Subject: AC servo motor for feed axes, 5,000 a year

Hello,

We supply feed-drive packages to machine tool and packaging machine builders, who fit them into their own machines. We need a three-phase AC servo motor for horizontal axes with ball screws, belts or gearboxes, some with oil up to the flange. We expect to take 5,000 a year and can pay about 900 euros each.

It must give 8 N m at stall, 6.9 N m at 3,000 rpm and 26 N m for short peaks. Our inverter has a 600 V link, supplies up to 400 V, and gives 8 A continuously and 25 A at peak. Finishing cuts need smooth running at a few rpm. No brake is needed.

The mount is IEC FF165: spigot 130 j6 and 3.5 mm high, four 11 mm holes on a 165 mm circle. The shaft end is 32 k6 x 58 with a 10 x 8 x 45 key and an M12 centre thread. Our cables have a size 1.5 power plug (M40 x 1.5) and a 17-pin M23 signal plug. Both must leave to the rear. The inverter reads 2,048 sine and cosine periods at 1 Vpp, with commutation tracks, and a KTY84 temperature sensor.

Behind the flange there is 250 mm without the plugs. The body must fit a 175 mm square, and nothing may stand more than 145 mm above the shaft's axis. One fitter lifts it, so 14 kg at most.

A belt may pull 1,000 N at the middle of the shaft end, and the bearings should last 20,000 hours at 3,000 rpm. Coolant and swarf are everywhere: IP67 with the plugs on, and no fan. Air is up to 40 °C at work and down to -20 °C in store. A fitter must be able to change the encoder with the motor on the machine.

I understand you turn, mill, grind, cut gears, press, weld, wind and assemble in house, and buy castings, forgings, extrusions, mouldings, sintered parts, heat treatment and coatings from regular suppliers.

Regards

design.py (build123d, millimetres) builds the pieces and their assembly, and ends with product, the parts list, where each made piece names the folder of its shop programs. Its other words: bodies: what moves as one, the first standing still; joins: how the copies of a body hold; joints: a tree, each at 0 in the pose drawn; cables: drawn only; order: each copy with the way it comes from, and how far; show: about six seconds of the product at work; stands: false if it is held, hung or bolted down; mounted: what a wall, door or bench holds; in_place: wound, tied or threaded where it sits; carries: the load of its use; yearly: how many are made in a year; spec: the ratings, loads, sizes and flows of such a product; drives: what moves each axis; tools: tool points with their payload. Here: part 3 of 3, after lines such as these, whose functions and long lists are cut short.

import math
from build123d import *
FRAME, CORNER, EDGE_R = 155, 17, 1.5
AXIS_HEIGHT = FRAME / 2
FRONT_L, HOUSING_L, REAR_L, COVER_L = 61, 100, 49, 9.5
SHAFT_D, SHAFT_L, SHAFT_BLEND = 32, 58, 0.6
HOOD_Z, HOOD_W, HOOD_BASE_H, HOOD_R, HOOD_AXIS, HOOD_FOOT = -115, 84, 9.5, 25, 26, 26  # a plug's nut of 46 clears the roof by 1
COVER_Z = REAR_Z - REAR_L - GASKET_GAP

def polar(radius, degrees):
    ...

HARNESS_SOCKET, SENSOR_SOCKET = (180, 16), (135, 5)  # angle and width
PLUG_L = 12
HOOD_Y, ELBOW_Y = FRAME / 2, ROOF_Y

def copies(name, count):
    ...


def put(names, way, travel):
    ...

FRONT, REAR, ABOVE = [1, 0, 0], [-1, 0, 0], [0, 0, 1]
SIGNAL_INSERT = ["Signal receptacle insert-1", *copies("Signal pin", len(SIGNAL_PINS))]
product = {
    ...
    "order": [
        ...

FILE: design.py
        # On the bench: the shell is screwed in empty, the harness's bare end is fed up through the elbow and out of the shell,
        # and its cores are crimped and latched into the insert, which is pushed back in. The elbow is tested, and changed, as a wired unit.
        {"group": "elbow", "steps": [{"put": ["Signal elbow-1"]}, put("Elbow sleeve-1", [0, 0, -1], 15), put("Signal O-ring-1", REAR, 10),
                                     put("Signal receptacle shell-1", REAR, 10), put(SIGNAL_INSERT, REAR, 15)]},
        put("@elbow", ABOVE, 20),  # the encoder's plug goes ahead of it, through the roof
        put(copies("Elbow screw", 4), ABOVE, 40),
        *[{"put": [plug], "path": [[0, *polar(PLUG_L, socket[0])], [-20, 0, 0]]} for plug, socket in (("Encoder plug-1", HARNESS_SOCKET), ("Sensor plug-1", SENSOR_SOCKET))],
        put("Cover gasket-1", REAR, 15),
        put("Cover-1", REAR, 20),
        put(copies("Cover screw", 4), REAR, 25),
        put("Key-1", ABOVE, 15),
        put("Red label-1", ABOVE, 10),
        put("Rating plate-1", [0, 1, 0], 10),
    ],
    "show": [{"move": {"shaft": 90}, "seconds": 0.7}, {"move": {"shaft": 180}, "seconds": 0.7}, {"move": {"shaft": 1260}, "seconds": 2.4, "steady": True},
             {"move": {"shaft": 1080}, "seconds": 0.7}, {"move": {"shaft": 0}, "seconds": 1.8}],
    "carries": [{"on": ["Shaft-1"], "newtons": 1000}],
    "stands": False, "mounted": ["Front shield-1"],  # at work it is bolted to the machine by its flange
    "spec": {"size": [SHAFT_L - COVER_Z + COVER_L, FRAME, AXIS_HEIGHT + HOOD_Y + HOOD_AXIS + HOOD_R], "grams": 12350, "volts": 400, "watts": 2200, "ip": 67,  # with both plugs screwed on
             "mates": [["Front shield-1", "PCD 165"], ["Shaft-1", "M12"]],
             "loads": [{"joint": "shaft", "newton_metres": 26}, {"on": "Shaft-1", "newtons": 1000, "way": [0, 0, -1], "at": [SHAFT_L / 2, 0, AXIS_HEIGHT]}]},
}
